Subject: Gantry welding robot for our pilot customers

Hello,

We are a start-up that automates welding for small steelwork shops. We need a gantry welding robot with two six-axis arms that hang over the work. The first machine must be welding at a pilot customer in eight months, and after that we expect to place 12 a year.

The work is flat steel grids up to 4 m wide and 3 m long, with seams 0.1 to 0.8 m above the floor. They are only tacked, so once laid down they must not be moved. Both torches must reach every seam and return to a point within 0.5 mm. Between seams we want 8 m/min along the grid and 15 m/min across it.

A typical bay is 10 m wide, with 7 m of length for whatever is fixed to the floor. The crane bridge passes at 6 m and lifts 5 t. The slab allows 11 t for machine and work together. Expect two shifts a day, with fume and spatter.

Each arm carries 6 kg on an ISO 9409-1-40-4-M6 flange, which our torch mounts already fit. Supply is 400 V three-phase, 63 A, and the machine's motors may total 22 kW. We bring the welding sets. Our own software plans the paths, so every axis must be open to it over EtherCAT.

Customers have no lifting platform. One fitter must be able to reach anything up high on foot, by access that meets EN ISO 14122. The machine must stop when somebody goes up, and stay stopped until it is released from the floor.

We aim for a build cost of €170,000 without welding sets. A steel fabrication and machining shop will build it. At this volume there is no money for dies or moulds, and their paint booth takes lengths up to 6.2 m.

Could you propose a design?

Regards,
Head of product

# The design

**Moving the machine, not the grid**

A tacked grid must lie still, which rules out a moving table under a fixed gantry. The portal travels instead, on two floor beds 6 m apart. Their floor pads leave 5.38 m clear, so a 4 m grid has about 0.7 m of walkway on each side.

Two torches could have a beam each. A second beam with its guides adds about 2.5 t, and 10.1 t with the largest grid becomes 12.6 t, over the slab's limit. I use one box beam with an arm on its front and another on its rear. Each ram's axis is 866 mm from the beam's centre, inside the wheels at 900 mm, so its weight doesn't tip the portal. The beam's top is also the service deck.

The beam is 1,160 wide and 370 high, with 10 mm skins, 12 mm sides and ten diaphragms. Its second moment is about 8.4 × 10⁸ mm⁴. Two 600 kg slides at midspan bend it 11,800 × 6,000³ / (48 × 210,000 × 8.4 × 10⁸) = 0.3 mm. Doubling the plate of beam and columns would add 2.6 t and reach 12.7 t, so the plate stays thin.

**Reaching every seam**

With the upper arm nearly plumb and the forearm drooping, the wire tip is about 1.9 m below the ram's flange and 1.4 m to one side. Seams from 0.1 to 0.8 m then need the flange between about 2.0 and 2.75 m. The ram gives 1.53 to 3.05 m.

Portal travel is 3,740 mm between buffers, and an overtravel switch trips 70 mm before either. There a ram is 934 mm past the beds' middle on the far side. The last 0.57 m of a 3 m grid is reached by swinging the arm 24° beyond sideways; J1 has ±170°. Cross travel is 5,225 mm. A longer ram would also rise higher, and this one already tops out at 5.35 m.

**The floor track**

Profile rails on machined beds would run truer, but cost more in rail, milling and levelling. I choose QU100 crane rail with a planed head, clipped to 300 × 200 tube. Four 220 mm wheels carry about 7 t: 17 kN each, or 20 kN with both slides at one end, shared by two 6210 bearings. Eccentric side rollers grip the rail head and set the rack's mesh.

One driven foot would skew a portal whose span is over three times its wheelbase, so both feet are driven, as master and slave. At 0.3 m/s², 7,000 × 0.3 plus 1% rolling drag is 2.8 kN. Each pinion is rated at 8 kN.

**Drives, axis by axis**

All six rack drives use a 20-tooth, module 3 pinion, 200 mm a turn. The travel and lift motors run at 2,000 rpm through 40:1, which gives 10 m/min.

- Cross: 600 kg at 1 m/s² needs 0.6 kN; the drive gives 2.7 kN at 20 m/min. The size 35 blocks see 5 to 6 kN each with the arm stretched out, about a tenth of their rating.
- Lift: about 450 kg hangs, or 4.4 kN against 8 kN. That is 3.5 N m at the motor, and its brake holds 12. The ram is 220 square tube with an 8 mm wall. An outstretched arm's 650 N m or so bends it 0.09 mm at its flange, fully lowered.
- J1: the stretched arm has some 70 kg m², so 580 N m gives 8 rad/s².
- J2: held out at its worst angle with 6 kg, the arm needs about 510 N m, hoses not counted. The motor gives 580 and the reducer is rated at 600.
- J3: about 150 N m at its worst angle, against 200.
- J4 and J5: 6 kg centred 150 mm beyond the flange is 6 × 9.81 × 0.256 = 15 N m, against 39 and 34.
- J6: the same load 95 mm off its axis is 5.6 N m, against 15.

**Why I build the arms**

A finished robot arm would be quicker, but usually brings its own closed controller. The customer's software needs every axis, so I build the arms from catalogue servos, cycloidal reducers on J1 to J3 and strain wave units on J4 to J6. This is the largest risk to the first delivery.

The links are sand-cast: 24 sets a year justify patterns, not dies. The castings get 1.5° of draft, 3 mm of machining stock and cored rooms for reducers and cables. Base and turret are iron, since their weight doesn't load J2. Upper arm, elbow housing and forearm are A356. Iron is 2.7 times as dense: in the 12 kg upper arm alone it would add 70 N m to J2, and in all three it would pass the motor's 580. The small wrist body is milled from 6061.

**Plate, pads and paint**

Feet, columns and beam are laser-cut S235, welded. Guide seats milled before welding would move with the heat. The beam's flat-bar pads, 2 m long at most, are therefore welded on end to end; the beam is stress-relieved, and its guide and rack seats are milled in line on a portal mill, each with a datum shoulder for its rail or rack.

The bed weldments are 6.05 m long and fit the paint booth. The beam can't: 6 m between column centres plus a 520 mm seat is already 6.52 m. It is 6.55 m long and is painted on the floor.

**Going up, and the cables**

A ladder on the left column leads through a trap door to the left platform, level with the deck. The lift motors and the chains' tow arms pass under the guardrail's knee rail, so its 6 m spans have no posts down to the deck. The long rails have 4 mm walls; I estimate 144 MPa under 300 N/m, to be load-tested.

The trap door's switch and the stop buttons act on a safety relay, which drops the contactors, the drives' torque and the brake supply. Reset buttons are only on the columns.

Supply and welding hoses come up the right column from a loop on the floor. A chain along each deck edge feeds a carriage, and an upright chain feeds its ram. The wrist leads pass through J4's hollow shaft in a sleeve that turns with the forearm.

**Putting it up and keeping it running**

The beds are levelled and anchored, then rails and racks go on. Feet, columns and beam follow; the beam with its platforms and railing is about 3 t, and bolted joints keep every lift under 5 t. Then come cabinets, slides with their chains, and arms, with feeders and torches last. An arm comes off by four M16 screws, and a dowel and a diamond pin put its replacement back in place.

**Check against the brief**

- Grid size and seam height, both torches: reach met, including the corners. The torch's angle at seams on the grid's outer faces is to be tested.
- Bay: met. It is 8.3 m over the platforms. With the floor cables on the right, and the front deck chain run out some 0.26 m past the left platform, it takes 9.1 m, leaving 0.9 m for welding sets. Fixed length is 6.05 m of the 7 m allowed, and greatest height 5.35 m under the crane's 6 m.
- Slab: to be shown. The estimate is 9.4 t with a 0.42 t grid of 2.6 × 1.8 m; a 4 × 3 m grid of the same build weighs about 1.1 t, which makes 10.1 t of 11 t. That leaves 8% on estimated masses, without the parts still to come, so the sum must be redone with them and your heaviest grid before release. Crane: met, about 3 t of 5 t.
- Speeds: met, 10 m/min along the grid and 20 across it, where 8 and 15 are asked.
- ISO flange: met, with four M6 on a 40 mm circle, a 25 mm pilot and a 6 mm pin hole. 6 kg: to be tested with the arm fully dressed, since J2 has only some 12% to spare on estimated masses.
- Supply: 400 V and 22 kW met. The 18 servo motors total 20.9 kW, and the two 80 W wire feeders take the sum to 21.1 kW. Travel needs 2.8 kN × 0.167 m/s = 0.5 kW, so its two motors are of 1.5 kW; two of 2 kW would make it 22.1 kW, just over the limit. 63 A is met for the machine alone: √3 × 400 × 63 is 43.6 kVA, about twice its motors' sum. Two 350 A welding sets could use up the rest, so do they have their own supply?
- Return within 0.5 mm: to be tested. A hard reversal can shift a pinion on its key by 0.08 mm at the rack.
- EtherCAT: met for every drive. Travel belongs to the front controller, so the rear torch's timing with it is to be tested.
- Stopping when someone goes up: partly met. The machine stops when the trap door opens, not while somebody is still on the ladder, and then stays stopped until it is reset from the floor. If the trap door is shut behind the fitter, a reset from the floor would start the machine, so the isolator must be padlocked. The ladder needs a locked gate whose key the fitter takes up: drawing the key stops the machine, and no reset works until it is back.
- Reaching everything up high on foot: missed. The left cabinet stands between the ladder and the deck and leaves at most 235 mm beside the guardrail, with a cable chain in that gap, so the way to the cabinet doors and lift motors is as good as blocked. The cross motors sit outside the guardrail, 3.3 m above the floor. The cabinet must move to the outer side of the right column, and the grab rail to the sides of the way. For the cross motors, a railed step beside the parked slides has to be worked out.
- EN ISO 14122: missed. The handrail is at the required 1.1 m, with the knee rail at half that; a rail at 0.92 m would be 0.18 m short. The ladder starts with a rung at 0.24 m, because the next one, at 0.53 m, is too high for a first step. But 300 N/m would bow the 6 m spans about 46 mm, 39 in the rail and 7 in its posts, where 30 is allowed; there is no toe board, the 3.4 m climb has no fall arrest, and the top rung's front is only 106 mm from the platform's back plate, where at least 150 is required. These and the blocked way past the cabinet must be put right before handover. The 6 m spans and their posts need stiffer tube, whose size has to be worked out. The ladder and trap door must move outward to give the top rung its toe room. The ladder needs a fall-arrest rail that still holds the fitter on the step up to the deck, yet lets the trap door shut. The lift drives pass only 90 mm above the deck, so toe boards go just inside the paths of the lift motors and front chain, which leaves a way about 0.5 m wide. The standard normally asks for 0.6 m and allows 0.5 m only for occasional use, so the exact width must be settled with the boards drawn.
- Two shifts in spatter: to be tested. The guides have wipers but no bellows.
- Eight months: to be shown. The elbow housing's neck may hold shrinkage, so the first casting gets sectioned or X-rayed.
- €170,000: not costed. The single beam, crane rail, cut plate, sand patterns and catalogue drives serve it, but the whole piece list has to be priced before release.
- Shop limits: no dies or moulds are needed. The paint booth's 6.2 m is missed by 0.35 m, though only by the beam, which would be painted outside it with the railing welded on. Can your shop do that, or should the beam go to a longer booth?

One more tight spot goes when the cabinet moves: the rear lift motor passes the left cabinet with only 8 mm to spare.

The model below is still without the clear way, the step, the stiffer rails, the toe boards, and the ladder's gate, fall-arrest rail and toe room. I release it only once they are in.

design.py (build123d, millimetres) builds the pieces and their assembly, and ends with product, the parts list, where each made piece names the folder of its shop programs. Part 1 of 6:

FILE: design.py
"""Travelling portal gantry with two inverted six-axis welding arms. x runs along the beam, y along the floor rails."""
import functools
import math
from bisect import bisect
from collections import defaultdict
from contextlib import contextmanager
from itertools import accumulate
from types import SimpleNamespace as Sizes

from build123d import *


# ---- Beds
SPAN = 6000
BED_Y, BED_L, BED_W, BED_H, BED_WALL = 530, 6000, 300, 200, 8
PAD_L, PAD_W, PAD_T, PAD_AT, ANCHOR_X = 620, 200, 20, (-2820, -940, 940, 2820), 260
ANCHOR_PLAY, ANCHOR_WASHER_T, LEVELLER_X = 10, 3, 195  # a bed is shifted and levelled on its anchors, then grouted
BED_TOP = PAD_T + BED_H
STOP_W, STOP_H, STOP_T, STOP_HOLES = 170, 490, 25, (100, 205, 310)
TRACK_L, TRACK_H, TRACK_FOOT, TRACK_HEAD, TRACK_WEB, TRACK_TOE = 5980, 150, 150, 100, 38, 20  # QU100 crane rail
CLIP_X, CLIP_T, CLIP_AT = 104, 15, [960 * k for k in range(-3, 4)]
RACK_W, RACK_PITCH_H, RACK_HOLE_H, PINION_R = 29, 26, 12, 3 * 20 / 2 / math.cos(math.radians(19.53))  # module 3 helical, 20 teeth, 200 mm a turn
LEDGE_L, LEDGE_W, LEDGE_T, LEDGE_TOP, LEDGE_BOLTS = 5300, 54, 25, 321, [-2500 + 1000 * k for k in range(6)]
BED_RACK_X, RACK_SCREW_PITCH = 52, 125
TRAVEL_RACK_L, RACK_GAP = 1000, 0.4  # racks are sold a little short of their pitch length, and set end to end with a toothed gauge
TRAVEL_RACKS = [TRAVEL_RACK_L * k for k in range(-2, 3)]
DATUM_H = 4  # stock on the welded seats of rails and racks; a strip of it stays as their datum shoulder
CHOCK_T, CHOCK_H, CHOCK_SCREWS, FLAG_Y, FLAG_L = (BED_L - TRACK_L) / 2, 65, [(x, 46) for x in (-55, 55)], 2100, 120
PROBE_D, PROBE_L, PROBE_GAP, FOOT_PROBE = 18, 90, 5, (125, 300)  # overtravel switches
BUFFER_D, BUFFER_L, BED_BUFFER_Z = 40, 30, 422

# ---- Feet and columns
PLATE, THICK = 12, 20
EDGE_BREAK = 0.5  # on the plates' cut edges that a hand can meet
FOOT_Z, FOOT_L, FOOT_W, FOOT_H, FOOT_END_H, FOOT_TOP_L, SLOPE_T = 400, 2200, 360, 590, 220, 1100, 10
FOOT_WINDOW, FOOT_END_HOLES = (170, 130), [(x, z) for x in (-135, 135) for z in (40, 110, 180)]
WHEEL_D, WHEEL_W, WHEEL_Y, AXLE_D, AXLE_COLLAR, WEB_X = 220, 90, 900, 50, 60, 95  # wheel width
WHEEL_Z = BED_TOP + TRACK_H + WHEEL_D / 2 - FOOT_Z
WHEEL_BEARING = Sizes(bore=50, outer=90, wide=20)  # 6210-2RS
STRUT_LOW, STRUT_HIGH, SHELF_Z, RIB_Y = 480, 300, 200, 760
ROLLER_D, ROLLER_W, ROLLER_Y, ROLLER_BAR, ROLLER_BOLT_X = 40, 20, 1050, (280, 56, 25), 115
ROLLER_X, ROLLER_COLLAR, ROLLER_THROW = TRACK_HEAD / 2 + ROLLER_D / 2 + 0.1, 22, 1
TRAVEL_DRIVE_X = BED_RACK_X + RACK_PITCH_H + PINION_R
COLUMN_Z, COLUMN_D, COLUMN_H, HEAD_W, HEAD_T = FOOT_Z + FOOT_H, 1000, 2000, 520, 25
PORT_D, PORT_Z, COVER_D, COVER_PIVOT = 140, (245, 1750), 180, 80
COLUMN_BULKHEADS = (500, 1000, 1500)
FOOT_BOLTS = [(x, y) for x in (-140, 140) for y in (-528, 528)]
FOOT_DOWELS = [(0, -530), (0, 530)]
HEAD_BOLTS = [(x, y) for x in (-228, 228) for y in (-540, -160, 160, 540)]
GUSSET = (70, 130)
BUTTON_BOXES, STOP_BOX = {"Stop button": (-90, 420), "Reset button": (-128, 600)}, (72, 60, 46)  # on the back: side, depth, screws from the middle
ISOLATOR_AT, ISOLATOR = (-15, 680), (140, 200, 110, 115)  # width, height, depth, screws from the middle
CLEAT_Z, CLEAT_CABLES, CLEAT_SCREWS, CLEAT_OUT = (420, 1400), ((126, 24), (97, 24), (76, 8), (62, 8), (34, 28)), (2, 154), 60
HOLDER_Z, HOLDER, TRAY_Z, TRAY = 1850, (180, 100), 1045, (260, 330, 90, 3)

# ---- Beam, platforms, guardrail and ladder
BEAM_Z = COLUMN_Z + THICK + COLUMN_H + 2 * HEAD_T
BEAM_L, BEAM_D, BEAM_H, BEAM_SKIN = 6550, 1160, 370, 10
DECK_Z = BEAM_Z + BEAM_H
BEAM_BULKHEADS = (-2830, -2350, -1800, -1100, -380, 380, 1100, 1800, 2350, 2830)
BEAM_HOLES, BEAM_HOLE_D = [(x, y) for x in (-1500, 0, 1500) for y in (-140, 140)], 130
CHAIN_HOLE_X, CHAIN_HOLE, PLUG_HOLE_AT, PLUG_HOLE, END_HOLE_Z = 220, (180, 160, 40), (-2950, -305), (110, 44, 18), 150  # cable ways
GUIDE = Sizes(wide=34, high=29, pitch=80, total=55, block_w=70, block_l=112, holes=50)  # size 35 profile rail with HGH35 blocks
CROSS_RAIL_L, CROSS_RAIL_Z, CROSS_RACK_L, CROSS_RACK_X, CROSS_RACK_Z = 6000, (90, 300), 5500, 365, 160
CROSS_PAD_H, CROSS_RAIL_PAD, RACK_PAD = 20, (-25, 25), (-18, 10)  # a pad's edges, from its row of screws
PAD_LENGTH = 2000  # the beam's pads are welded on end to end, and milled in line on the finished beam
CROSS_RACK_PADS = ((0, CROSS_RACK_L - 2 * PAD_LENGTH), *((side * (CROSS_RACK_L - PAD_LENGTH) / 2, PAD_LENGTH) for side in (-1, 1)))
END_STOP, END_STOP_X, END_STOP_BOLTS, CROSS_BUFFER = (125, 75, 12, 340), (-3020, 3170), (-135, -45, 45, 135), (102, 110)
SWITCH_AT, SWITCH = ((-2585, 230), (3125, 288)), (50, 56, 60)
PLATFORM_L, PLATFORM_W, PLATFORM_TIP, TREAD_T, PLATFORM_RIBS = 855, 1440, 25, 5, (-420, 420)
PLATFORM_BOLTS = [(y, z) for y in (-500, -280, 280, 500) for z in (70, 300)]
HATCH_X, HATCH_W, DECK_EAR = (125, 740), 600, (195, 110)
TRAP_X, TRAP_W, TRAP_T, TRAP_PROBE = (75, 760), 640, 5, (98, 260)
TRAP_HINGE, TRAP_HINGE_Y, TRAP_HINGE_SCREWS = (768, 12.5), (-200, 200), ((30, 22), (-40, 22))  # its axis, over the deck; screws of the fixed and the moving leaf
TUBE, TUBE_WALL, RAIL_H, KNEE_H, POST_FOOT = 40, 2, 1100, 550, 56
SPAN_TUBE_WALL = 4  # of the posts, and of the rails that span the carriages' way
RAIL_Y, RAIL_POSTS, RAIL_STRUTS = 520, (3010, 3165), [800 * k for k in range(-3, 4)]
SIDE_RAIL_Y, LEFT_POSTS, RIGHT_POSTS, END_POST_Y, END_RAIL_X = 690, (-4100, -3750, -3400), (3110, 3555, 4000), 560, 4100
GRAB_RAIL_X = -3130  # the handhold at the ladder's head
LADDER_X, LADDER_Z, LADDER_L, LADDER_W, RUNG_PITCH, RUNG_D, LADDER_TIES = -3380, 200, 2820, 440, 290, 26, (1230, 1800, 2370)
RUNG_Z = [DECK_Z + TREAD_T - RUNG_D / 2 - RUNG_PITCH * k for k in range(1, 12)]  # from the deck down; the first is in the platform
LADDER_FOOT = (100, 50, 8)

# ---- Carriages and rams; a carriage's origin lies on the back of its plate, level with the beam's underside
CROSS = {"front": 1570, "rear": 1215}  # each from the beam's middle, seen from its own side
RAM_Z = {"front": 2715, "rear": 2570}
BLOCK_SEAT, BLOCK_SEAT_DEEP = (100, 76, 6), 2  # milled after welding
CARRIAGE_Y = BEAM_D / 2 + CROSS_PAD_H + GUIDE.total - BLOCK_SEAT_DEEP
CARRIAGE_W, CARRIAGE_LOW, CARRIAGE_TOP, CARRIAGE_T = 420, 40, 730, 25
CROSS_BLOCK_X, LIFT_RAIL_X, LIFT_BLOCK_Z = 145, 75, (195, 660)
CHEEK_X, CHEEK_D, CHEEK_BOLTS, CHEEK_BUFFER, HOSE_CLAMP_AT = 140, 110, (195, 440, 680), 75, (-60, 195)
GUARD_Z, GUARD_Y, GUARD = (360, 640), 332, (350, 20, 35)
CROSS_DRIVE_X, CROSS_DRIVE_Z, CROSS_PLATE_END = 290, CROSS_RACK_Z + RACK_PITCH_H + PINION_R, 365
CROSS_PLATE_Z, CROSS_PLATE_ROWS, DRIVE_PLATE_W = (70, 350), (110, 325), 148
CROSS_PLATE_BOLTS = [(CROSS_DRIVE_X + x, z) for x in (-50, 50) for z in CROSS_PLATE_ROWS]
CROSS_PLATE_DOWELS = [(CROSS_DRIVE_X, z) for z in CROSS_PLATE_ROWS]
LIFT_RACK_X, LIFT_DRIVE_Z = -38, 530
LIFT_DRIVE_X = LIFT_RACK_X + RACK_PITCH_H + PINION_R
LIFT_PLATE_BOLTS = [(LIFT_DRIVE_X + x, z) for x in (-96, 96) for z in (LIFT_DRIVE_Z - 55, LIFT_DRIVE_Z + 55)]
LIFT_PLATE_DOWELS = [(LIFT_DRIVE_X + x, LIFT_DRIVE_Z) for x in (-96, 96)]
LIFT_PROBE, LIFT_CAM, LIFT_CAM_Z = (20, 420), (30, 80, 8), (430, 1950)
BRACKET_END, BRACKET_BOLTS = -540, [(-185, z) for z in (420, 540, 660)]
RAM_W, RAM_WALL, RAM_L, RAM_PAD_H, LIFT_RAIL_PAD, RAM_FLANGE, CAP_T = 220, 8, 2270, 25, (-23, 19), 380, 10
RAM_Y = CARRIAGE_T - BLOCK_SEAT_DEEP + GUIDE.total + RAM_PAD_H + RAM_W / 2
LIFT_RAIL_L, LIFT_RAIL_Z, LIFT_RACK_L, LIFT_RACK_Z = 2240, 1160, 2000, 1140
ARM_BOLTS = [(x, y) for x in (-160, 160) for y in (-160, 160)]
ARM_DOWELS = [(170, 130), (-130, -170)]  # as the arm's base has them
SPOOL, SPOOL_Z, SPOOL_SCREWS = (290, 120), 175, [(x, z) for x in (-20, 20) for z in (-160, 160)]  # on the chain box
CHAIN_BOX, CHAIN_BOX_X, CHAIN_BOX_Y, CHAIN_BOX_Z, CHAIN_ARM = (220, 100, 4, 405), -385, -145, 105, (70, 140, 4, 185)
CHAIN_H, CHAIN_PITCH, LIFT_CHAIN_W, CROSS_CHAIN_W, CHAIN_BAND = 60, 66, 200, 140, 7
CHAIN_GUIDE, CHAIN_GUIDE_PLAY = (6, 25), 2
CROSS_CHAIN_Y, CROSS_CHAIN_R, CROSS_CHAIN_BEND, TOW_Z = 412, 127, -2230, 590
TOW_X, TOW_W, CHAIN_SAG = {"front": -470, "rear": 180}, {"front": 40, "rear": 20}, {"front": 168, "rear": 0}
LIFT_CHAIN_Z, LIFT_CHAIN_TOP, BRACKET_WINDOW = 620, 4405, (150, 110, 20, (CHAIN_BOX_X, 490))

# ---- Cabinets
CABINET, CABINET_T, CABINET_LIP, LID_T = (510, 540, 1014), 2, 40, 3
LEFT_CABINET_X, RIGHT_CABINET_X, PLINTH = -2790, 3760, (60, 100, 8, 1080)
LEFT_CABINET_Y = -5  # between the ways of the rear lift motor and the front chain
CABINET_BOLTS = [(x, y) for x in (-200, 200) for y in (-220, 220)]
DOOR, DOOR_GAP, DOOR_OPENS, GASKET = (504, 978), 3, 80, (14, 4.5)
HINGE_OUT, HINGE_Y, HINGE_Z, HINGE_BAR_SCREWS, HINGE_LEAF_SCREWS = 9, 260, (160, 860), (-36, 36), (38, 52)
STOP_BUTTON_AT, LATCH_AT, SHAFT_RISE, HANDLE_SCREWS = (-130, 820), (205, 510), 30, (-40, 40)  # on a door whose hinges are at -y
PLUGS, SPARE_ENTRIES, SPARE_D = [(90, z) for z in (100, 190, 280)], [(x, z) for x in (-110, -40) for z in (270, 340)], 32
ENTRY_X, ENTRY, EYE_Y = 120, (90, 260, 30), (-235, 235)
GRILLE, GRILLE_Z, GRILLE_CUTOUT, GRILLE_SCREWS = (300, 260), 200, (250, 220, 5), [(x, z) for x in (-138, 138) for z in (-110, 110)]
PANEL, PANEL_X, PANEL_Z = (460, 900, 5, 30), -225, 60
EARTH_Z, EARTH_SCREWS, DOOR_STUD, FRAME_STUD = 90, (-110, 110), (-200, 210), (350, 240)
BIGHT_Y, EARTH_BIGHT, BUTTON_BIGHT = -210, ((10, 50), (80, 170), (130, 290)), ((160, 640), (80, 470))  # slack beside the hinges, for the door's leads to follow it
FAN_Y, FAN_Z, FAN_BORE, FAN_PCD, SHEET_PILOT = (-90, 90), 860, 92, 117, 3.3
BOARD, BOARD_HOLES = (220, 100, 1.6), [(x, y) for x in (-105, 0, 105) for y in (-45, 45)]
BOARD_PLUGS = ((-98, 30), (-1, 34), (-1, -28))  # supply, release inputs, the fifth brake

# ---- Arm; its z points away from the mounting face and its x forward, and the upper arm lies on its -y side
SHOULDER_Z, SHOULDER_X, UPPER_ARM_L, ELBOW_OFFSET, FOREARM_L = 430, 180, 680, 170, 700
POSE = {"front": (90, -3, 0, 0, -7, 0), "rear": (168, 4, -6, 0, -15, 0)}
ARM_RANGES = ((-170, 170), (-90, 150), (-160, 80), (-180, 180), (-135, 135), (-360, 360))
STOCK, DRAFT = 3, 1.5  # machining stock and draft of the sand castings
BASE_D, BASE_H, BASE_WALL, BASE_FLANGE_T, BASE_DECK, J1_Z = 370, 205, 10, 22, (122, 136), 142
PLUG_BOX, PLUG_WINDOW, PLUG_Z = (265, 200, 165), (130, 70), 100  # the plug passes under the screws of the column heads
PLUG_BOX_WALL = 12  # shuts the box where it stands out from under the ram's flange
PLUG_PLATE_SCREWS = [(y, z) for y in (-80, 80) for z in (PLUG_Z - 45, PLUG_Z + 45)]
HARNESS_R, HARNESS_D = 132, 52
J1_STOP_R, J1_STOP_PIN = 158, (20, 32)  # meets the base's lug 2 degrees past each end of the range
MARK_D, MARK_DEEP = 4, 4  # holes on both sides of each joint, which a gauge lines up at its zero
TURRET_D, TURRET_Z, TURRET_HUB_D, SHOULDER_D, OUTPUT_Y, HOUSING_Y = 350, (213, 233), 200, 215, -140, -132
TURRET_NECK = [(218, 76, 142, -108, 12, 4, 0), (250, 77, 160, -120, 12, 4, 0), (300, 80, 205, -126, 8, 4, 0), (360, 86, 255, -124, 4, 4, 0), (390, 95, 262, -120, 3, 4, 0)]
NECK_POCKET = [(97, 252), (140, 252), (188, 308), (140, 316), (101, 340)]
HUB_D, HUB_ROOM, HUB_Y, HUB_FLOOR_Y, HUB_PARTING = (200, 150), (150, 104), (-136, -226), -160, -176
UPPER_ARM = [(30, -88, 88, -208, -142, 4, HUB_PARTING), (110, -76, 76, -214, -142, 4, HUB_PARTING), (220, -60, 60, -220, -141, 4, HUB_PARTING), (420, -52, 52, -220, -141, 4, HUB_PARTING), (570, -56, 56, -214, -142, 4, HUB_PARTING), (655, -64, 64, -208, -142, 4, HUB_PARTING)]
UPPER_ARM_ROOM = [(25, -66, 66, -200, -168, 4, HUB_PARTING), (65, -65, 65, -201, -164, 4, HUB_PARTING), (135, -62, 62, -207, -151, 4, HUB_PARTING), (220, -53, 53, -213, -148, 4, HUB_PARTING), (420, -45, 45, -213, -148, 4, HUB_PARTING), (560, -47, 47, -207, -150, 4, HUB_PARTING), (662, -45, 45, -200, -169, 4, HUB_PARTING)]
CAP_PCD, ELBOW_NECK = (175, 127), [(40, -64, 64, -64, 16, 4, 0), (80, -62, 64, -56, 16, 4, 0), (122, -80, 78, -46, 16, 4, 0)]
ELBOW_WAY = [(46, 30), (46, 85), (62, 150)]  # half of the cable way, which flares with the neck to keep its wall even
CLAMP_Z, CLAMP_Y, CONDUIT_D, CONDUIT_HOLE = (190, 500), -226, 32, 36
ELBOW_D, ELBOW_END_Y, ELBOW_ROOM, ELBOW_CAP_L, ELBOW_CAP_PCD = 160, 20, 122, 170, 141
HEAD_BOX = Sizes(x0=-95, x1=90, y0=-60, y1=110, half=60, corner=20, room=(140, 88, 10), room_y=26)
HEAD_SCREWS = [(y, z) for y in (-46, 96) for z in (-45, 45)]
FEEDER_Z, FEEDER_SCREWS, CONDUIT_X = 236, [(x, y) for x in (-55, 50) for y in (-10, 60)], -35
CARRIER_T, NOSE_D, NOSE_BORE, NOSE_L, J4_X, J4_MOTOR_Y, J4_POST_L = 15, 116, 109, 41, 160, 60, 30
CARRIER_DOWELS, SLEEVE = [(60, 52), (-10, -52)], Sizes(d=18.6, bore=15.6, flange=84, t=3, long=108)
J4_POSTS = [(-30, -24), (-30, 24), (30, -36), (30, 36)]
FORK = Sizes(root_x=350, root_r=70, end_r=62, half=66, gap=43, throat=575, neck_d=104, room=(300, 560, 108, 108))
WRIST_MOTOR_X, WRIST_PLATE, WRIST_PLATE_SCREWS = {-1: 380, 1: 490}, (104, 92, 5), [(x, z) for x in (-44, 44) for z in (-33, 33)]
SIDE_COVER_H, SIDE_COVER_WALL = 29, 4
SIDE_COVER_SCREWS = [(290, 0), (435, -59), (435, 59), (620, -55), (620, 55), (753.5, 0)]
WRIST_HALF, WRIST_FRONT, WRIST_BORE, J5_Y, J6_X = 40, 50, 44, -38, 90
TOOL_FLANGE = Sizes(d=50, t=16, pilot=25, deep=9, pcd=40)  # ISO 9409-1-40-4-M6
WRIST_BEARING, BEVEL_BEARING = Sizes(bore=35, outer=55, wide=10), Sizes(bore=10, outer=22, wide=6)  # 6907 and 6900
BEVEL_SCREW, BEVEL_WASHER = Sizes(size=4, long=10, thread=9, gap=0.5), Sizes(bore=4.3, outer=14, t=2)
TRUNNION_PCD, TRUNNION_END = 54, 62
SENSOR_D, SENSOR_L, TORCH_D, TORCH_OFFSET, TORCH_BRACKET_T = 64, 70, 40, 95, 20
TORCH_CLAMP = (68, 28, 27)  # width, height of the cap, screws from the middle
SENSOR_DOWELS = (-12, 12)
FEEDER, FEEDER_PLATE_T = (-170, 100, -55, 105, 145), 10
FEEDER_EARS = [(x, y) for x in (-185, 115) for y in (-30, 80)]
TORCH_BODY, TORCH_NECK, TORCH_BEND, TORCH_BEND_R, TORCH_NOSE = (-15, 200), 385, 50, 80, 125
PAYLOAD = 6  # kg, rated at the flange

# ---- Bought drives, to catalogue sizes
MOTOR_2000 = Sizes(frame=130, pilot=110, pcd=145, bolt=8, flange=12, long=220, shaft=22, out=55, seal=None)
MOTOR_1800 = Sizes(frame=130, pilot=110, pcd=145, bolt=8, flange=12, long=200, shaft=22, out=55, seal=116)
MOTOR_1500 = Sizes(frame=130, pilot=110, pcd=145, bolt=8, flange=12, long=200, shaft=22, out=55, seal=None)
MOTOR_750 = Sizes(frame=80, pilot=70, pcd=90, bolt=6, flange=8, long=155, shaft=19, out=35, seal=73)
MOTOR_400 = Sizes(frame=60, pilot=50, pcd=70, bolt=5, flange=7, long=145, shaft=14, out=30, seal=None)
MOTOR_200 = Sizes(frame=60, pilot=50, pcd=70, bolt=5, flange=7, long=115, shaft=10, out=20, seal=None)
GEARBOX = Sizes(long=140, nose=40, shaft=32, pinion=(66, 95))
FRAME_120, FRAME_140 = Sizes(frame=120, pilot=100, pcd=130, bolt=8), Sizes(frame=140, pilot=110, pcd=165, bolt=10)
RV60 = Sizes(d=183, pilot=151, flange=(22, 42), long=70, pcd=168, bolt=8, out_d=130, out_pcd=96, out_bolt=12, motor=98, dowel=10, seal=(146, 56), ports=146)
RV25 = Sizes(d=133, pilot=105, flange=(22, 38), long=62, pcd=120, bolt=6, out_d=90, out_pcd=64, out_bolt=10, motor=84, dowel=8, seal=(100, 50), ports=98)
RING_LEAD_IN, RING_LEAD_ANGLE = 3, 20  # at the mouth of a bore that takes a radial O-ring, ISO 3601-2
WAVE25 = Sizes(out_d=110, out_t=12, out_pcd=100, d=86, long=55, pcd=68, pilot=50, shaft=30, bore=21)
WAVE20 = Sizes(d=93, pilot=72, flange=(20, 28), pcd=82, bolt=5, out_d=54, out_pcd=32, out_bolt=5, out_n=6, shaft_end=48)
WAVE17 = Sizes(d=80, pilot=60, flange=(30, 40), pcd=70, bolt=4, out_d=44, out_pcd=15, out_bolt=5, out_n=4, shaft_end=80)
PULLEY_30, PULLEY_24, BELT_T, BELT_W = 5 * 30 / math.pi - 1.14, 5 * 24 / math.pi - 1.14, 1.7, 9  # outside diameters, HTD 5M
RATIOS = (121, 121, 108, 50, 80, 50)

# Metric threads, coarse but for the switches' M18: pitch, clearance hole, cap screw head, key
PITCH = {3: 0.5, 4: 0.7, 5: 0.8, 6: 1, 8: 1.25, 10: 1.5, 12: 1.75, 16: 2, 18: 1, 20: 2.5}
CLEAR = {3: 3.4, 4: 4.5, 5: 5.5, 6: 6.6, 8: 9, 10: 11, 12: 13.5, 16: 17.5, 20: 22}
CAP_HEAD = {3: 5.5, 4: 7, 5: 8.5, 6: 10, 8: 13, 10: 16, 12: 18, 16: 24, 20: 30}
KEY = {3: 2.5, 4: 3, 5: 4, 6: 5, 8: 6, 10: 8, 12: 10, 16: 14, 20: 17}
SPANNER = {6: (10, 5.2), 10: (16, 8.4), 16: (24, 14.8), 20: (30, 18)}  # across flats, height of the nut
WASHER_T, END_WASHER_T, CLINCH_HOLE, LINK_WASHERS = 1.6, 6, 5.4, {10: (10.5, 20, 2), 12: (13, 24, 2.5)}
FLAT = 0.43  # from a shaft's axis to its flat, in diameters
FIT, PIN_PLAY, TIGHT, LEAD_IN = 0.04, 0.025, 0.02, 0.8  # taken off a spigot; off a diamond pin; off the bore of a hub that is pressed on; a spigot's chamfer
GEAR_PLAY, GEAR_LEAD_IN = 0.02, 0.5  # a gear slides onto its bought shaft by hand, and an end screw clamps it to the shoulder

STEEL, SHAFT_STEEL, SHEET_STEEL, IRON, CAST_ALLOY, ALLOY = "mild steel S235", "steel C45", "steel DC01", "cast iron", "aluminium A356", "aluminium 6061-T6"
BLUE, YELLOW, ORANGE, PRIMER, RUST = "#0b7fd0 paint", "#f2b018 paint", "#f59a14 paint", "#4a2420 paint", "#9a6f66 paint"
DARK, BLACK, CREAM, NAVY, BRIGHT = "#3b3a3c paint", "#17181a paint", "#d6d6bf paint", "#1d2a6b paint", "steel"

X, Y, Z = Vector(1, 0, 0), Vector(0, 1, 0), Vector(0, 0, 1)
CUT = Mode.SUBTRACT


# ======== The list of pieces, and the features that they are built from

PIECES, MACHINING, _building = {}, defaultdict(list), []


def _listed(name, entry):
    def enter(make):
        @functools.cache
        @functools.wraps(make)
        def once():
            _building.append(name)
            shape = make()
            _building.pop()
            return shape
        once.piece = name
        PIECES[name] = (once, entry)
        return once
    return enter


def made(name, material, finish):
    return _listed(name, {"folder": name.lower().replace(" ", "_"), "material": material, "finish": finish})


def bought(name, what, finish=BRIGHT, grams=None, **words):
    return _listed(name, {"bought": what, "finish": finish, **({"grams": grams} if grams else {}), **words})


def note(kind, way, points, jig=False, **sizes):
    """Keeps a machined feature with its piece, for the programs and for the threads of bought units; jig: the mill doesn't reach it."""
    MACHINING[_building[-1]].append(Sizes(kind=kind, way=Vector(way), points=[Vector(p) for p in points], jig=jig, **sizes))


def facing(way, origin=(0, 0, 0)):
    """A plane whose normal is way. Its axes are x, y on Z; x, z on -Y; y, z on X."""
    way = Vector(way)
    return Plane(origin=origin, x_dir=Y if abs(way.X) > 0.9 else X, z_dir=way)


def circle_of(count, pcd, way=Z, centre=(0, 0, 0), start=0):
    plane = facing(way, centre)
    return [plane.from_local_coords(Vector(pcd / 2, 0, 0).rotate(Axis.Z, start + 360 * k / count)) for k in range(count)]


def oblong(wide, high, corner=0, at=(0, 0)):
    with BuildSketch(mode=Mode.PRIVATE) as sketch:
        with Locations(at):
            RectangleRounded(wide, high, corner) if corner else Rectangle(wide, high)
    return sketch.sketch


def disc(d, at=(0, 0)):
    with BuildSketch(mode=Mode.PRIVATE) as sketch:
        with Locations(at):
            Circle(d / 2)
    return sketch.sketch


def outline(*corners, radius=0):
    if sum(a[0] * b[1] - a[1] * b[0] for a, b in zip(corners, corners[1:] + corners[:1])) < 0:
        corners = corners[::-1]
    with BuildSketch(mode=Mode.PRIVATE) as sketch:
        Polygon(*corners, align=None)
        if radius:
            fillet(sketch.vertices(), radius)
    return sketch.sketch


def stadium(x0, r0, x1, r1):
    """Two circles on the x axis and the tangents between them."""
    s = (r0 - r1) / (x1 - x0)
    c = math.sqrt(1 - s * s)
    a, b = (x0 + r0 * s, r0 * c), (x1 + r1 * s, r1 * c)
    with BuildSketch(mode=Mode.PRIVATE) as sketch:
        with BuildLine():
            ThreePointArc(a, (x0 - r0, 0), (a[0], -a[1]))
            Line((a[0], -a[1]), (b[0], -b[1]))
            ThreePointArc((b[0], -b[1]), (x1 + r1, 0), b)
            Line(b, a)
        make_face()
    return sketch.sketch


def pad(sketch, way, start, end, mode=Mode.ADD, draft=0):
    """Extrudes a sketch from start to end, measured along way."""
    plane = facing(way).offset(start)
    return extrude(plane * sketch, amount=abs(end - start), dir=plane.z_dir * math.copysign(1, end - start), taper=draft, mode=mode)


def block(x0, x1, y0, y1, z0, z1, mode=Mode.ADD):
    with Locations((min(x0, x1), min(y0, y1), min(z0, z1))):
        Box(abs(x1 - x0), abs(y1 - y0), abs(z1 - z0), align=Align.MIN, mode=mode)


def turned(profile, way=Z, centre=(0, 0, 0), mode=Mode.ADD):
    """Revolves (diameter, height) corners about way."""
    plane = facing(way, centre)
    section = Plane(origin=plane.origin, x_dir=plane.x_dir, z_dir=-plane.y_dir) * outline(*[(d / 2, h) for d, h in profile])
    if _building and mode == Mode.ADD:
        note("turned", way, [], profile=profile)
    return revolve(section, Axis(plane.origin, plane.z_dir), mode=mode)


def rod(d, start, end, way=Z, points=((0, 0, 0),), mode=Mode.ADD):
    with Locations(*[facing(way, p).offset(min(start, end)) for p in points]):
        Cylinder(d / 2, abs(end - start), align=(Align.CENTER, Align.CENTER, Align.MIN), mode=mode)


def _drill(way, points, profile):
    tool = turned(profile, mode=Mode.PRIVATE)
    with Locations(*[facing(way, p) for p in points]):
        add(tool, mode=CUT)


def hole(way, points, d, depth, blind=False, reamed=False, jig=False):
    """Drilled holes, from points on the face that looks along way."""
    _drill(way, points, [(0, 0), (d, 0), (d, -depth), (0, -depth - 0.3 * d * blind)])
    note("ream" if reamed else "drill", way, points, jig, d=d, depth=depth, blind=blind)


def fixture_holes(way, points, depth):
    """Drains, drilled first, through which the piece is screwed to the fixture plate."""
    _drill(way, points, [(0, 0), (6.6, 0), (6.6, -depth), (0, -depth)])
    note("fixture", way, points, d=6.6, depth=depth, blind=False)


def zero_mark(way, point):
    """A mastering hole, drilled in a jig that locates on the joint's bore and pin hole."""
    _drill(way, [point], [(0, 1), (MARK_D, 1), (MARK_D, -MARK_DEEP), (0, -MARK_DEEP - 0.3 * MARK_D)])
    note("drill", way, [point], jig=True, d=MARK_D, depth=MARK_DEEP, blind=True)


def tapped(way, points, size, depth, blind=False, jig=False):
    core, run_on = round(size - PITCH[size] + 0.01, 1), depth + 2.5 * PITCH[size]
    _drill(way, points, [(0, 0), (size, 0), (size, -depth), *([(core, -depth), (core, -run_on), (0, -run_on - 0.3 * core)] if blind else [(0, -depth)])])
    note("tap", way, points, jig, d=size, depth=depth, blind=blind, core=core, run_on=run_on)


def seat(way, floors, d, high, fit=False):
    """A milled round face, counterbore or bore, from its floor up."""
    rod(d, 0, high, way, floors, CUT)
    note("round", way, floors, d=d, high=high, fit=fit)


def ring_lead_in(way, mouth, d):
    """The cone that eases an O-ring into a bore."""
    wide = d + 2 * RING_LEAD_IN * math.tan(math.radians(RING_LEAD_ANGLE))
    turned([(0, -RING_LEAD_IN), (d, -RING_LEAD_IN), (wide, 0), (0, 0)], way, mouth, CUT)
    note("lead-in", way, [mouth], d=d)


def pocket(way, floor, wide, deep, corner, high):
    """A milled flat or window, from its floor up."""
    extrude(facing(way, floor) * oblong(wide, deep, corner), amount=high, dir=way, mode=CUT)
    note("flat", way, [floor], wide=wide, deep=deep, corner=corner, high=high)


def land(way, floor, d, high):
    """A face that is milled all round an island of diameter d."""
    extrude(facing(way, floor) * (disc(4 * d) - disc(d)), amount=high, dir=way, mode=CUT)
    note("land", way, [floor], sketch=disc(d), high=high)


def break_edges(part, *ways, free=lambda at: True):
    """Chamfers the cut edges of a plate's faces, or a tube's ends, that look along ways; free picks those that aren't welded over."""
    edges = []
    for way in ways:
        face = part.faces().sort_by(Axis((0, 0, 0), way))[-1]
        rim = [edge for edge in face.edges() if free(edge @ 0.5)]
        note("broken", way, [], face=face, edges=rim)
        edges += rim
    chamfer(edges, EDGE_BREAK)


def hollow_section(way, wide, high, wall, start, end):
    """Rectangular tube, corners 2 x wall outside."""
    pad(oblong(wide, high, 2 * wall), way, start, end)
    pad(oblong(wide - 2 * wall, high - 2 * wall, wall), way, start, end, CUT)
    note("section", way, [], wide=wide, high=high, wall=wall)


def spigot(d, root, end):
    """A bought unit's pilot along z, with its lead-in."""
    d, lead = d - FIT, math.copysign(LEAD_IN, end - root)
    turned([(0, root), (d, root), (d, end - lead), (d - 2 * LEAD_IN, end), (0, end)])


def keyed(d, start, end, mode=Mode.ADD):
    """A shaft along z with its parallel key, or the bore with its keyway."""
    play = 0.02 * (mode == CUT)
    rod(d, start, end, mode=mode)
    block(0, d * 0.61 + 5 * play, -d * 0.14 - play, d * 0.14 + play, start, end, mode)


def flatted(d, start, end, mode=Mode.ADD):
    """A shaft along z with a flat, or the bore that takes it."""
    with BuildSketch(mode=Mode.PRIVATE) as sketch:
        Circle(d / 2)
        with Locations((d * (FLAT + 0.5), 0)):
            Rectangle(d, d, mode=CUT)
    pad(sketch.sketch, Z, start, end, mode)


def bore_lead_in(d, mouth):
    """The chamfer at the upper mouth of a gear's bore along z."""
    turned([(0, mouth - GEAR_LEAD_IN), (d, mouth - GEAR_LEAD_IN), (d + 2 * GEAR_LEAD_IN, mouth), (0, mouth)], mode=CUT)


def drafted(sketch, y0, y1, parting=0, mode=Mode.ADD):
    """An x, z outline drawn out both ways from the parting, which is square to y."""
    pad(sketch, -Y, -parting, -y0, mode, DRAFT)
    pad(sketch, -Y, -parting, -y1, mode, DRAFT)


def crowned(d, start, end, way, mode=Mode.ADD):
    """A cylinder about way that lies in the parting y = 0: its ends swell toward the parting, for draft."""
    swell = d / 2 * math.tan(math.radians(DRAFT))
    corners = [(-d, start + swell), (0, start - swell), (d, start + swell), (d, end - swell), (0, end + swell), (-d, end - swell)]
    wedge = extrude(Plane(origin=(0, 0, 0), x_dir=Y, z_dir=Y.cross(way)) * outline(*corners), amount=d, both=True, mode=Mode.PRIVATE)
    add(wedge & Solid.make_cylinder(d / 2, end - start + 20, Plane(origin=way * (start - 10), x_dir=Y.cross(way), z_dir=way)), mode=mode)


def section(x, y0, y1, z0, z1, n, mid, slope):
    """The outline of a cast limb at x: y0 to y1 wide at its parting mid, z0 to z1 along the pull."""
    y, half, edges = (y0 + y1) / 2, (y1 - y0) / 2, []
    for high in (z1 - mid, z0 - mid):
        lean = min(slope * abs(high), 0.6 * half)
        turns = [k * math.pi / 400 for k in range(401)]
        rise = [abs(math.sin(t)) ** (2 / n) if 0 < k < 400 else 0 for k, t in enumerate(turns)]
        fine = [Vector(x, y + (half - lean * r) * math.copysign(abs(math.cos(t)) ** (2 / n), math.cos(t)), mid + high * r) for t, r in zip(turns, rise)]
        run = [0, *accumulate((b - a).length for a, b in zip(fine, fine[1:]))]
        spots = [(bisect(run, s := run[-1] * k / 12) - 1, s) for k in range(1, 12)]
        points = [fine[0], *(fine[i] + (fine[i + 1] - fine[i]) * ((s - run[i]) / (run[i + 1] - run[i])) for i, s in spots), fine[-1]]
        ways = [Vector(0, -lean, way * high).normalized() * (run[-1] / 12) for way in (1, -1)]
        edges.append(Edge.make_spline(points, ways, parameters=list(range(13)), scale=False))
    return Wire(edges)


def limb(rows, count=12):
    """A smooth cast body along z through rows (z, x0, x1, y0, y1, n, parting y)."""
    rates = [[(v - u) / (b[0] - a[0]) for u, v in zip(a, b)] for a, b in zip(rows, rows[1:])]
    slopes = [rates[0], *([2 * p * q / (p + q) if p * q > 0 else 0 for p, q in zip(a, b)] for a, b in zip(rates, rates[1:])), rates[-1]]
    wires = []
    for i in range(count):
        z = rows[0][0] + (rows[-1][0] - rows[0][0]) * i / (count - 1)
        k = min(bisect([r[0] for r in rows], z), len(rows) - 1) - 1
        h = rows[k + 1][0] - rows[k][0]
        t = (z - rows[k][0]) / h
        r = [(1 + 2 * t) * (1 - t) ** 2 * a + t * (1 - t) ** 2 * h * p + t * t * (3 - 2 * t) * b + t * t * (t - 1) * h * q for a, b, p, q in zip(rows[k], rows[k + 1], slopes[k], slopes[k + 1])]
        wires.append(Plane(origin=(0, 0, 0), x_dir=Z, z_dir=Y) * section(z, *r[1:], math.tan(math.radians(2 * DRAFT))))
    return Solid.make_loft(wires)


# ======== Standard parts

@functools.cache
def make_cap_screw(size, length):
    with BuildPart() as part:
        turned([(0, -length), (size, -length), (size, 0), (CAP_HEAD[size], 0), (CAP_HEAD[size], size), (0, size)])
        pad(hexagon(KEY[size]), Z, 0.45 * size, size, CUT)
    return part.part


def hexagon(across):
    return outline(*[(p.X, p.Y) for p in circle_of(6, across / math.cos(math.pi / 6))])


def nut(size):
    with BuildPart() as part:
        pad(hexagon(SPANNER[size][0]), Z, 0, SPANNER[size][1])
        rod(size, 0, SPANNER[size][1], mode=CUT)
    return part.part


def pin(d, start, end):
    with BuildPart() as part:
        rod(d, start, end)
    return part.part


def bearing_ring(bearing, outer):
    """One ring of a deep groove ball bearing; the row of balls is a ridge on the inner ring."""
    mean, ridge, w = (bearing.bore + bearing.outer) / 2, (bearing.outer - bearing.bore) / 6, bearing.wide
    d, gap = (bearing.outer, 0.06) if outer else (bearing.bore, 0)
    with BuildPart() as part:
        turned([(d, 0), (mean + gap, 0), (mean + gap, w / 3 - gap / 2), (mean + ridge + gap, w / 3 - gap / 2), (mean + ridge + gap, 2 * w / 3 + gap / 2), (mean + gap, 2 * w / 3 + gap / 2), (mean + gap, w), (d, w)])
    return part.part


@bought("Anchor stud", "ROD M20x70", "zinc steel")
def make_anchor_stud():  # the length that is bonded into the floor is left off
    return pin(20, -70, 0)


@bought("Anchor nut", "ISO4032 M20", "zinc steel")
def make_anchor_nut():
    return nut(20)


@bought("Anchor washer", "ISO7089 M20", "zinc steel")
def make_anchor_washer():
    return washer(21, 37, ANCHOR_WASHER_T)


def m16_bolt(length):
    with BuildPart() as part:
        pad(hexagon(SPANNER[16][0]), Z, 0, 10)
        rod(16, -length, 0)
    return part.part


@bought("Clip bolt", "ISO4017 M16x30", "zinc steel")
def make_clip_bolt():
    return m16_bolt(30)


@bought("Levelling screw", "ISO4017 M16x40", "zinc steel")
def make_levelling_screw():
    return m16_bolt(40)


@bought("Roller nut", "ISO4032 M16", "zinc steel")
def make_roller_nut():
    return nut(16)


@bought("Sheet screw", "TAPPING 4.2x13", "zinc steel")
def make_sheet_screw():
    with BuildPart() as part:
        turned([(0, -13), (0.8, -13), (4.2, -9.6), (4.2, 0), (8, 0), (8, 2), (5.2, 3.5), (0, 3.5)])
    return part.part


@bought("Set screw", "ISO4026 M4x8", "blackened steel")
def make_set_screw():
    with BuildPart() as part:
        turned([(0, -8), (3, -8), (4, -7.5), (4, 0), (0, 0)])
        pad(hexagon(2), Z, -3, 0, CUT)
    return part.part


@bought("Cover washer", "ISO7089 M6", "zinc steel")
def make_cover_washer():
    return washer(6.4, 12, WASHER_T)


@bought("Column dowel", "ISO2338 12x40")
def make_column_dowel():
    return pin(12, 0, 40)


@bought("Small dowel", "ISO2338 6x20")
def make_small_dowel():
    return pin(6, 0, 20)


@bought("Medium dowel", "ISO2338 8x40")
def make_medium_dowel():
    return pin(8, 0, 40)


@bought("Large dowel", "ISO2338 10x40")
def make_large_dowel():
    return pin(10, 0, 40)


def diamond_pin(d, shank, head):
    """Its head is relieved along x, and bears on two lands"""
    wide, land = (d - PIN_PLAY) / 2, d / 10
    with BuildPart() as part:
        turned([(0, 0), (d - 1, 0), (2 * wide, 0.5), (2 * wide, shank + head - 1), (d - 2, shank + head), (0, shank + head)])
        for k in (-1, 1):
            pad(outline((k * land, wide), (k * 0.4 * d, 0), (k * land, -wide), (k * d, -wide), (k * d, wide)), Z, shank, shank + head, CUT)
    return part.part


@bought("Small diamond pin", "diamond locating pin 6 x 20, hardened and ground", grams=4)
def make_small_diamond_pin():
    return diamond_pin(6, 12, 8)


@bought("Medium diamond pin", "diamond locating pin 8 x 40, hardened and ground", grams=13)
def make_medium_diamond_pin():
    return diamond_pin(8, 20, 20)


@bought("Large diamond pin", "diamond locating pin 10 x 40, hardened and ground", grams=21)
def make_large_diamond_pin():
    return diamond_pin(10, 20, 20)


@bought("Shoulder washer", "ISO7089 M12", "blackened steel")
def make_shoulder_washer():  # 300 HV
    return washer(*LINK_WASHERS[12])


@bought("Elbow washer", "ISO7089 M10", "blackened steel")
def make_elbow_washer():  # 300 HV
    return washer(*LINK_WASHERS[10])


def male_thread(d, long):
    return [{"male": True, "d": d, "pitch": PITCH[d], "from": [0, 0, 0], "to": [0, 0, -long]}]


def probe(long):
    """An M18 x 1 proximity switch; its lock nut stands on z = 0, and it looks along -z."""
    with BuildPart() as part:
        rod(PROBE_D, -long, 25)
        pad(hexagon(24), Z, 0, 4)
    return part.part


@bought("Overtravel switch", "inductive proximity switch M18 x 1, 24 V, NC, 8 mm range, with lock nut", "nickel steel", 110, threads=male_thread(PROBE_D, PROBE_L))
def make_overtravel_switch():
    return probe(PROBE_L)


@bought("Hatch switch", "inductive safety switch M18 x 1, 24 V, two channels, PL d, with lock nut", "nickel steel", 60, threads=male_thread(PROBE_D, TREAD_T - 0.5))
def make_hatch_switch():
    return probe(TREAD_T - 0.5)


@bought("Tie rod", "ROD M10x250", "zinc steel")
def make_tie_rod():
    return pin(10, -250, 0)


@bought("Tie rod nut", "ISO4032 M10", "zinc steel")
def make_tie_rod_nut():
    return nut(10)


BUFFER_STUD = [{"male": True, "d": 10, "pitch": 1.5, "from": [0, 0, 0], "to": [0, 0, -12]}]


def buffer():
    with BuildPart() as part:
        turned([(0, -12), (10, -12), (10, 0), (BUFFER_D, 0), (BUFFER_D - 6, BUFFER_L), (0, BUFFER_L)])
    return part.part


@bought("Buffer", "rubber buffer 40 x 30 on a steel M10 stud", "black rubber", 70, threads=BUFFER_STUD)
def make_buffer():
    return buffer()


@bought("Bed buffer", "polyurethane rubber buffer 90 Shore A, 40 x 30, on a steel M10 stud", "black rubber", 75, threads=BUFFER_STUD)
def make_bed_buffer():  # two take the portal's 100 J at full speed in 8 mm
    return buffer()


def washer(bore, outer, thick):
    with BuildPart() as part:
        turned([(bore, 0), (outer, 0), (outer, thick), (bore, thick)])
    return part.part


@bought("Pinion washer", "shaft end washer 10.5 x 40 x 6, hardened", "blackened steel", 55)
def make_pinion_washer():
    return washer(10.5, 40, END_WASHER_T)


@bought("Chain nut", "ISO4032 M6", "zinc steel")
def make_chain_nut():
    return nut(6)


@bought("Clinch nut", "CLINCH M4", "zinc steel")
def make_clinch_nut():
    with BuildPart() as part:
        turned([(4, -0.9), (CLINCH_HOLE, -0.9), (CLINCH_HOLE, 0), (7.9, 0), (7.9, 2), (4, 2)])
    return part.part


def edge_trim(wide, high, corner, deep):
    """A rubber lining that is pushed into an opening; its lip lies on z = 0."""
    shape = lambda off: disc(wide + 2 * off) if corner is None else oblong(wide + 2 * off, high + 2 * off, corner + off)
    with BuildPart() as part:
        pad(shape(6), Z, 0, 3)
        pad(shape(0.2), Z, -deep, 0)
        pad(shape(-min(4, wide / 20)), Z, -deep, 3, CUT)
    return part.part


@bought("Plug grommet", "rubber edge protection, closed to an oval", "black rubber", 25)
def make_plug_grommet():
    return edge_trim(*PLUG_HOLE, BEAM_SKIN)


@bought("Deck grommet", "rubber edge protection, closed to a ring", "black rubber", 50)
def make_deck_grommet():
    return edge_trim(*CHAIN_HOLE, BEAM_SKIN)


@bought("Cabinet grommet", "rubber edge protection, closed to a frame", "black rubber", 60)
def make_cabinet_grommet():
    return edge_trim(*ENTRY, LID_T + BEAM_SKIN)


@bought("Harness grommet", "rubber grommet for a 52 hole", "black rubber", 10)
def make_harness_grommet():
    return edge_trim(HARNESS_D, HARNESS_D, None, 14)


@bought("Conduit grommet", "rubber grommet for size 32 corrugated tube", "black rubber", 8)
def make_conduit_grommet():
    return edge_trim(CONDUIT_HOLE, CONDUIT_HOLE, None, 14)


# ======== Beds; a bed's outer side is +x

@made("Bed tube", STEEL, DARK)
def make_bed_tube():
    with BuildPart() as part:
        hollow_section(-Y, BED_W, BED_H, BED_WALL, -BED_L / 2, BED_L / 2)
        break_edges(part, Y, -Y)
    return part.part


@made("Floor pad", STEEL, RUST)
def make_floor_pad():
    with BuildPart() as part:
        pad(oblong(PAD_L, PAD_W, 10), Z, 0, PAD_T)
        break_edges(part, Z)
        for side in (-1, 1):
            pad(stadium(side * ANCHOR_X - ANCHOR_PLAY, CLEAR[20] / 2, side * ANCHOR_X + ANCHOR_PLAY, CLEAR[20] / 2), Z, 0, PAD_T, CUT)
        tapped(Z, [(-LEVELLER_X, 0, PAD_T), (LEVELLER_X, 0, PAD_T)], 16, PAD_T)
    return part.part

@made("Bed stop", "structural steel S355", RUST)
def make_bed_stop():
    with BuildPart() as part:
        block(-STOP_W / 2, STOP_W / 2, -STOP_T, 0, 0, STOP_H)
        break_edges(part, Y, -Y)
        hole(Y, [(0, 0, z - PAD_T) for z in STOP_HOLES], 14, STOP_T)
        tapped(Y, [(0, 0, BED_BUFFER_Z - PAD_T)], 10, STOP_T)
        tapped(Y, [(x, 0, BED_H + z) for x, z in CHOCK_SCREWS], 8, 17, blind=True)
    return part.part


@made("Clip base", STEEL, DARK)
def make_clip_base():
    with BuildPart() as part:
        block(TRACK_FOOT / 2 - CLIP_X, 28, -55, 55, 0, TRACK_TOE)
        tapped(Z, [(0, 0, TRACK_TOE)], 16, TRACK_TOE)
    return part.part


@made("Rail clip", STEEL, DARK)
def make_rail_clip():
    with BuildPart() as part:
        pad(oblong(72, 56, 6, (-10, 0)), Z, 0, CLIP_T)
        rod(CLEAR[16], 0, CLIP_T, mode=CUT)
    return part.part


@made("Rail chock", STEEL, DARK)
def make_rail_chock():  # shimmed tight between rail and bed stop, it passes the drive's thrust to the bed
    with BuildPart() as part:
        block(-TRACK_FOOT / 2, TRACK_FOOT / 2, 0, CHOCK_T, 0, CHOCK_H)
        hole(Y, [(x, CHOCK_T, z) for x, z in CHOCK_SCREWS], CLEAR[8], CHOCK_T)
    return part.part


@made("Bed flag", STEEL, DARK)
def make_bed_flag():  # trips a foot's switch 70 before the buffer; the two beds guard opposite ends
    with BuildPart() as part:
        block(-5, 5, 0, FLAG_L, 0, FOOT_Z + THICK - PROBE_L - PROBE_GAP - BED_TOP)
    return part.part


@bought("Crane rail", "QU100 crane rail, 5980 long, head planed on three sides, web drilled", NAVY, 530000)
def make_crane_rail():
    foot, web, head = TRACK_FOOT / 2, TRACK_WEB / 2, TRACK_HEAD / 2
    half = [(foot, 0), (foot, TRACK_TOE), (foot - 20, TRACK_TOE), (web, 38), (web, 105), (head, 115), (head, TRACK_H - 4), (head - 4, TRACK_H)]
    with BuildPart() as part:
        pad(outline(*half, *[(-x, z) for x, z in half[::-1]]), -Y, -TRACK_L / 2, TRACK_L / 2)
        hole(X, [(web, y, LEDGE_TOP - LEDGE_T / 2 - BED_TOP) for y in LEDGE_BOLTS], CLEAR[12], TRACK_WEB)
    return part.part


def rack_screws(length):
    count = length // RACK_SCREW_PITCH
    return [RACK_SCREW_PITCH * (k + 0.5 - count / 2) for k in range(count)]


@made("Rack ledge", STEEL, NAVY)
def make_rack_ledge():  # bright drawn bar
    x = BED_RACK_X + RACK_HOLE_H - TRACK_WEB / 2
    with BuildPart() as part:
        block(0, LEDGE_W, -LEDGE_L / 2, LEDGE_L / 2, -LEDGE_T, 0)
        tapped(-X, [(0, y, -LEDGE_T / 2) for y in LEDGE_BOLTS], 12, 27, blind=True)
        tapped(Z, [(x, at + y, 0) for at in TRAVEL_RACKS for y in rack_screws(TRAVEL_RACK_L)], 8, LEDGE_T)
        hole(Z, [(x, y, 0) for y in TRAVEL_RACKS], 8, LEDGE_T, reamed=True)
    return part.part


def rack(length):
    """One length along x, seated on z = 0, its back on y = 0; the toothed side is drawn at its pitch line"""
    end = (length - RACK_GAP) / 2
    with BuildPart() as part:
        block(-end, end, 0, RACK_PITCH_H, 0, RACK_W)
        hole(Z, [(x, RACK_HOLE_H, RACK_W) for x in rack_screws(length)], 10, RACK_W)  # ISO 273 coarse
        seat(Z, [(x, RACK_HOLE_H, RACK_W - 9) for x in rack_screws(length)], 15, 9)
        hole(Z, [(0, RACK_HOLE_H, RACK_W)], 8, RACK_W, reamed=True)  # its one dowel takes the thrust
    return part.part


RACK_SET = "helical rack and pinion set, module 3, 20 teeth, hardened and ground"


@bought("Travel rack", RACK_SET, grams=5750)
def make_travel_rack():
    return rack(TRAVEL_RACK_L)


@bought("Cross rack", RACK_SET, grams=11500)
def make_cross_rack():
    return rack(PAD_LENGTH)


@bought("Middle rack", RACK_SET, grams=8600)
def make_middle_rack():
    return rack(CROSS_RACK_PADS[0][1])


@bought("Lift rack", RACK_SET, grams=11500)
def make_lift_rack():
    return rack(LIFT_RACK_L)


@bought("Pinion", RACK_SET, grams=550)
def make_pinion():
    with BuildPart() as part:
        rod(2 * PINION_R - 0.2, -GEARBOX.pinion[1], -GEARBOX.pinion[0])
        keyed(GEARBOX.shaft + GEAR_PLAY, -GEARBOX.pinion[1], -GEARBOX.pinion[0], CUT)
        bore_lead_in(GEARBOX.shaft + GEAR_PLAY, -GEARBOX.pinion[0])
    return part.part


# ======== Feet; the origin lies under the floor plate, and the open side is +x

DRAIN_Y, DRAIN_Z = (WHEEL_Y - 70, WHEEL_Y + 70), 35
FOOT_IN, FOOT_END, FOOT_UNDER = PLATE - FOOT_W / 2, FOOT_L / 2 - THICK, FOOT_H - THICK
KNEE_Z = FOOT_END_H - SLOPE_T
SLOPE = math.atan2(FOOT_UNDER - KNEE_Z, FOOT_END - FOOT_TOP_L / 2)
STRUT_LEAN = math.atan2(STRUT_LOW - STRUT_HIGH, FOOT_UNDER - THICK)


def slope_z(y):
    return KNEE_Z + (FOOT_END - y) * math.tan(SLOPE)


def strut_y(z, outer=True):
    return STRUT_LOW - (z - THICK) * math.tan(STRUT_LEAN) - (0 if outer else PLATE / math.cos(STRUT_LEAN))


def on_open_side(at):
    return at.X > FOOT_W / 2 - 1


def gearbox_seat(g, way, floor):
    """The bore for a gearbox's pilot and the holes for its screws, through a plate 20 thick."""
    seat(way, [floor], g.pilot, THICK, fit=True)
    hole(way, circle_of(4, g.pcd, way, Vector(floor) + way * THICK, 45), CLEAR[g.bolt], THICK)


@made("Foot side", STEEL, BLUE)
def make_foot_side():
    half = [(FOOT_END, 0), (FOOT_END, KNEE_Z), (FOOT_TOP_L / 2, FOOT_UNDER)]
    with BuildPart() as part:
        pad(outline(*half, *[(-y, z) for y, z in half[::-1]]), X, -PLATE, 0)
        break_edges(part, -X)
        seat(X, [(-PLATE, -WHEEL_Y, WHEEL_Z), (-PLATE, WHEEL_Y, WHEEL_Z)], AXLE_D, PLATE, fit=True)
        fixture_holes(X, [(0, side * y, DRAIN_Z) for side in (-1, 1) for y in DRAIN_Y], PLATE)
    return part.part


@made("Foot floor", STEEL, PRIMER)
def make_foot_floor():
    with BuildPart() as part:
        block(FOOT_IN, FOOT_W / 2, -FOOT_END, FOOT_END, 0, THICK)
        break_edges(part, Z, -Z, free=on_open_side)
        for side in (-1, 1):
            pad(oblong(WEB_X + WHEEL_W / 2 + 10, WHEEL_D + 10, 10, ((WEB_X - WHEEL_W / 2 - 10) / 2, side * WHEEL_Y)), Z, 0, THICK, CUT)
        rod(40, 0, THICK, Z, [(x, y, 0) for x in (-ROLLER_X, ROLLER_X) for y in (-ROLLER_Y, ROLLER_Y)], CUT)  # for the side rollers' nuts
        gearbox_seat(FRAME_140, Z, (TRAVEL_DRIVE_X, 0, 0))
        fixture_holes(Z, [(x, y, THICK) for x in (-120, 50) for y in (-150, 150)], THICK)
        tapped(Z, [(*FOOT_PROBE, THICK)], PROBE_D, THICK)
        tapped(-Z, [(x, y, 0) for x in (-ROLLER_BOLT_X, ROLLER_BOLT_X) for y in (-ROLLER_Y, ROLLER_Y)], 12, THICK)
    return part.part


@made("Foot top", STEEL, BLUE)
def make_foot_top():
    with BuildPart() as part:
        pad(oblong(FOOT_W, FOOT_TOP_L), Z, -THICK, 0)
        rod(100, -THICK, 0, Z, [(80, 0, 0)], CUT)  # cable way
        break_edges(part, Z, -Z)
        tapped(Z, [(x, y, 0) for x, y in FOOT_BOLTS], 20, THICK)
        hole(Z, [(x, y, 0) for x, y in FOOT_DOWELS], 12, THICK, reamed=True)
    return part.part


@made("Foot end", STEEL, BLUE)
def make_foot_end():
    with BuildPart() as part:
        block(-FOOT_W / 2, FOOT_W / 2, 0, THICK, 0, FOOT_END_H)
        pad(oblong(*FOOT_WINDOW, 10, (0, FOOT_END_H / 2)), -Y, -THICK, 0, CUT)
        break_edges(part, Y, -Y)
        hole(Y, [(x, THICK, z) for x, z in FOOT_END_HOLES], CLEAR[16], THICK)
    return part.part


@made("Foot slope", STEEL, BLUE)
def make_foot_slope():
    with BuildPart() as part:
        block(-FOOT_W / 2, FOOT_W / 2, 0, math.floor((FOOT_UNDER - KNEE_Z) / math.sin(SLOPE) - SLOPE_T * math.tan(SLOPE)), 0, SLOPE_T)
        break_edges(part, Z, -Z, free=lambda at: abs(at.X) > 1)
    return part.part


@made("Foot strut", STEEL, PRIMER)
def make_foot_strut():
    with BuildPart() as part:
        block(FOOT_IN, FOOT_W / 2, -PLATE, 0, 4, math.floor((FOOT_UNDER - THICK) / math.cos(STRUT_LEAN)))
        break_edges(part, Y, -Y, free=lambda at: abs(at.X) > PLATE)
    return part.part


@made("Wheel web", STEEL, PRIMER)
def make_wheel_web():
    with BuildPart() as part:
        pad(outline((STRUT_LOW, THICK), (FOOT_END, THICK), (FOOT_END, KNEE_Z), (FOOT_TOP_L / 2, FOOT_UNDER), (STRUT_HIGH, FOOT_UNDER)), X, -THICK / 2, THICK / 2)
        seat(X, [(-THICK / 2, WHEEL_Y, WHEEL_Z)], AXLE_D, THICK, fit=True)
        fixture_holes(X, [(THICK / 2, y, DRAIN_Z) for y in DRAIN_Y], THICK)
    return part.part


@made("Drive web", STEEL, PRIMER)
def make_drive_web():
    low, high = strut_y(THICK, False), strut_y(FOOT_UNDER, False)
    with BuildPart() as part:
        pad(outline((-low, THICK), (low, THICK), (high, FOOT_UNDER), (-high, FOOT_UNDER)), X, -PLATE, 0)
        rod(60, -PLATE, 0, X, [(0, 0, FOOT_UNDER - 100)], CUT)  # vent
    return part.part


@made("Foot shelf", STEEL, PRIMER)
def make_foot_shelf():
    with BuildPart() as part:
        block(WEB_X + THICK, FOOT_W / 2, math.ceil(strut_y(SHELF_Z - PLATE)), FOOT_END, -PLATE, 0)
        break_edges(part, Z, -Z)
    return part.part


@made("Foot lower rib", STEEL, PRIMER)
def make_foot_lower_rib():
    with BuildPart() as part:
        block(WEB_X + THICK, FOOT_W / 2, -PLATE / 2, PLATE / 2, THICK, SHELF_Z - PLATE)
    return part.part


@made("Foot upper rib", STEEL, PRIMER)
def make_foot_upper_rib():
    with BuildPart() as part:
        block(WEB_X + THICK, FOOT_W / 2, -PLATE / 2, PLATE / 2, SHELF_Z, math.floor(slope_z(RIB_Y + PLATE / 2)))
    return part.part


# The wheel, its axle and the spacers lie along z, with z = 0 in the wheel's middle, or at a spacer's end
WHEEL_LAND, WHEEL_SEAT, AXLE_PLAY = WHEEL_W / 2 - WHEEL_BEARING.wide, WHEEL_BEARING.outer - TIGHT, 0.02


@made("Wheel", SHAFT_STEEL, "blackened steel")
def make_wheel():
    half = [(WHEEL_D, WHEEL_W / 2 - 3), (WHEEL_D - 6, WHEEL_W / 2), (WHEEL_SEAT + 2, WHEEL_W / 2), (WHEEL_SEAT, WHEEL_W / 2 - 1), (WHEEL_SEAT, WHEEL_LAND), (80, WHEEL_LAND)]
    with BuildPart() as part:
        turned(half + [(d, -z) for d, z in half[::-1]])
    return part.part


@made("Axle", SHAFT_STEEL, BLUE)
def make_axle():
    head, end, d = -FOOT_W / 2, WEB_X + THICK - 1, AXLE_D - AXLE_PLAY
    with BuildPart() as part:
        turned([(0, head - 4), (AXLE_COLLAR - 2, head - 4), (AXLE_COLLAR, head - 3), (AXLE_COLLAR, head), (d, head), (d, end - 1), (d - 2, end), (0, end)])
        tapped(Z, [(0, 0, end)], 16, 32, blind=True)
    return part.part


def axle_tube(long):
    with BuildPart() as part:
        turned([(AXLE_D + 0.5, 0), (AXLE_COLLAR, 0), (AXLE_COLLAR, long), (AXLE_D + 0.5, long)])
    return part.part


@made("Axle spacer", STEEL, "blackened steel")
def make_axle_spacer():
    return axle_tube(2 * WHEEL_LAND)


@made("Axle sleeve", STEEL, "blackened steel")
def make_axle_sleeve():
    return axle_tube(-FOOT_IN - WHEEL_W / 2 - 0.5)


@made("Axle keeper", STEEL, PRIMER)
def make_axle_keeper():
    with BuildPart() as part:
        rod(76, 0, 10)
        rod(CLEAR[16], 0, 10, mode=CUT)
    return part.part


@bought("Wheel bearing outer", "ball bearing 6210-2RS", grams=270)
def make_wheel_bearing_outer():
    return bearing_ring(WHEEL_BEARING, True)
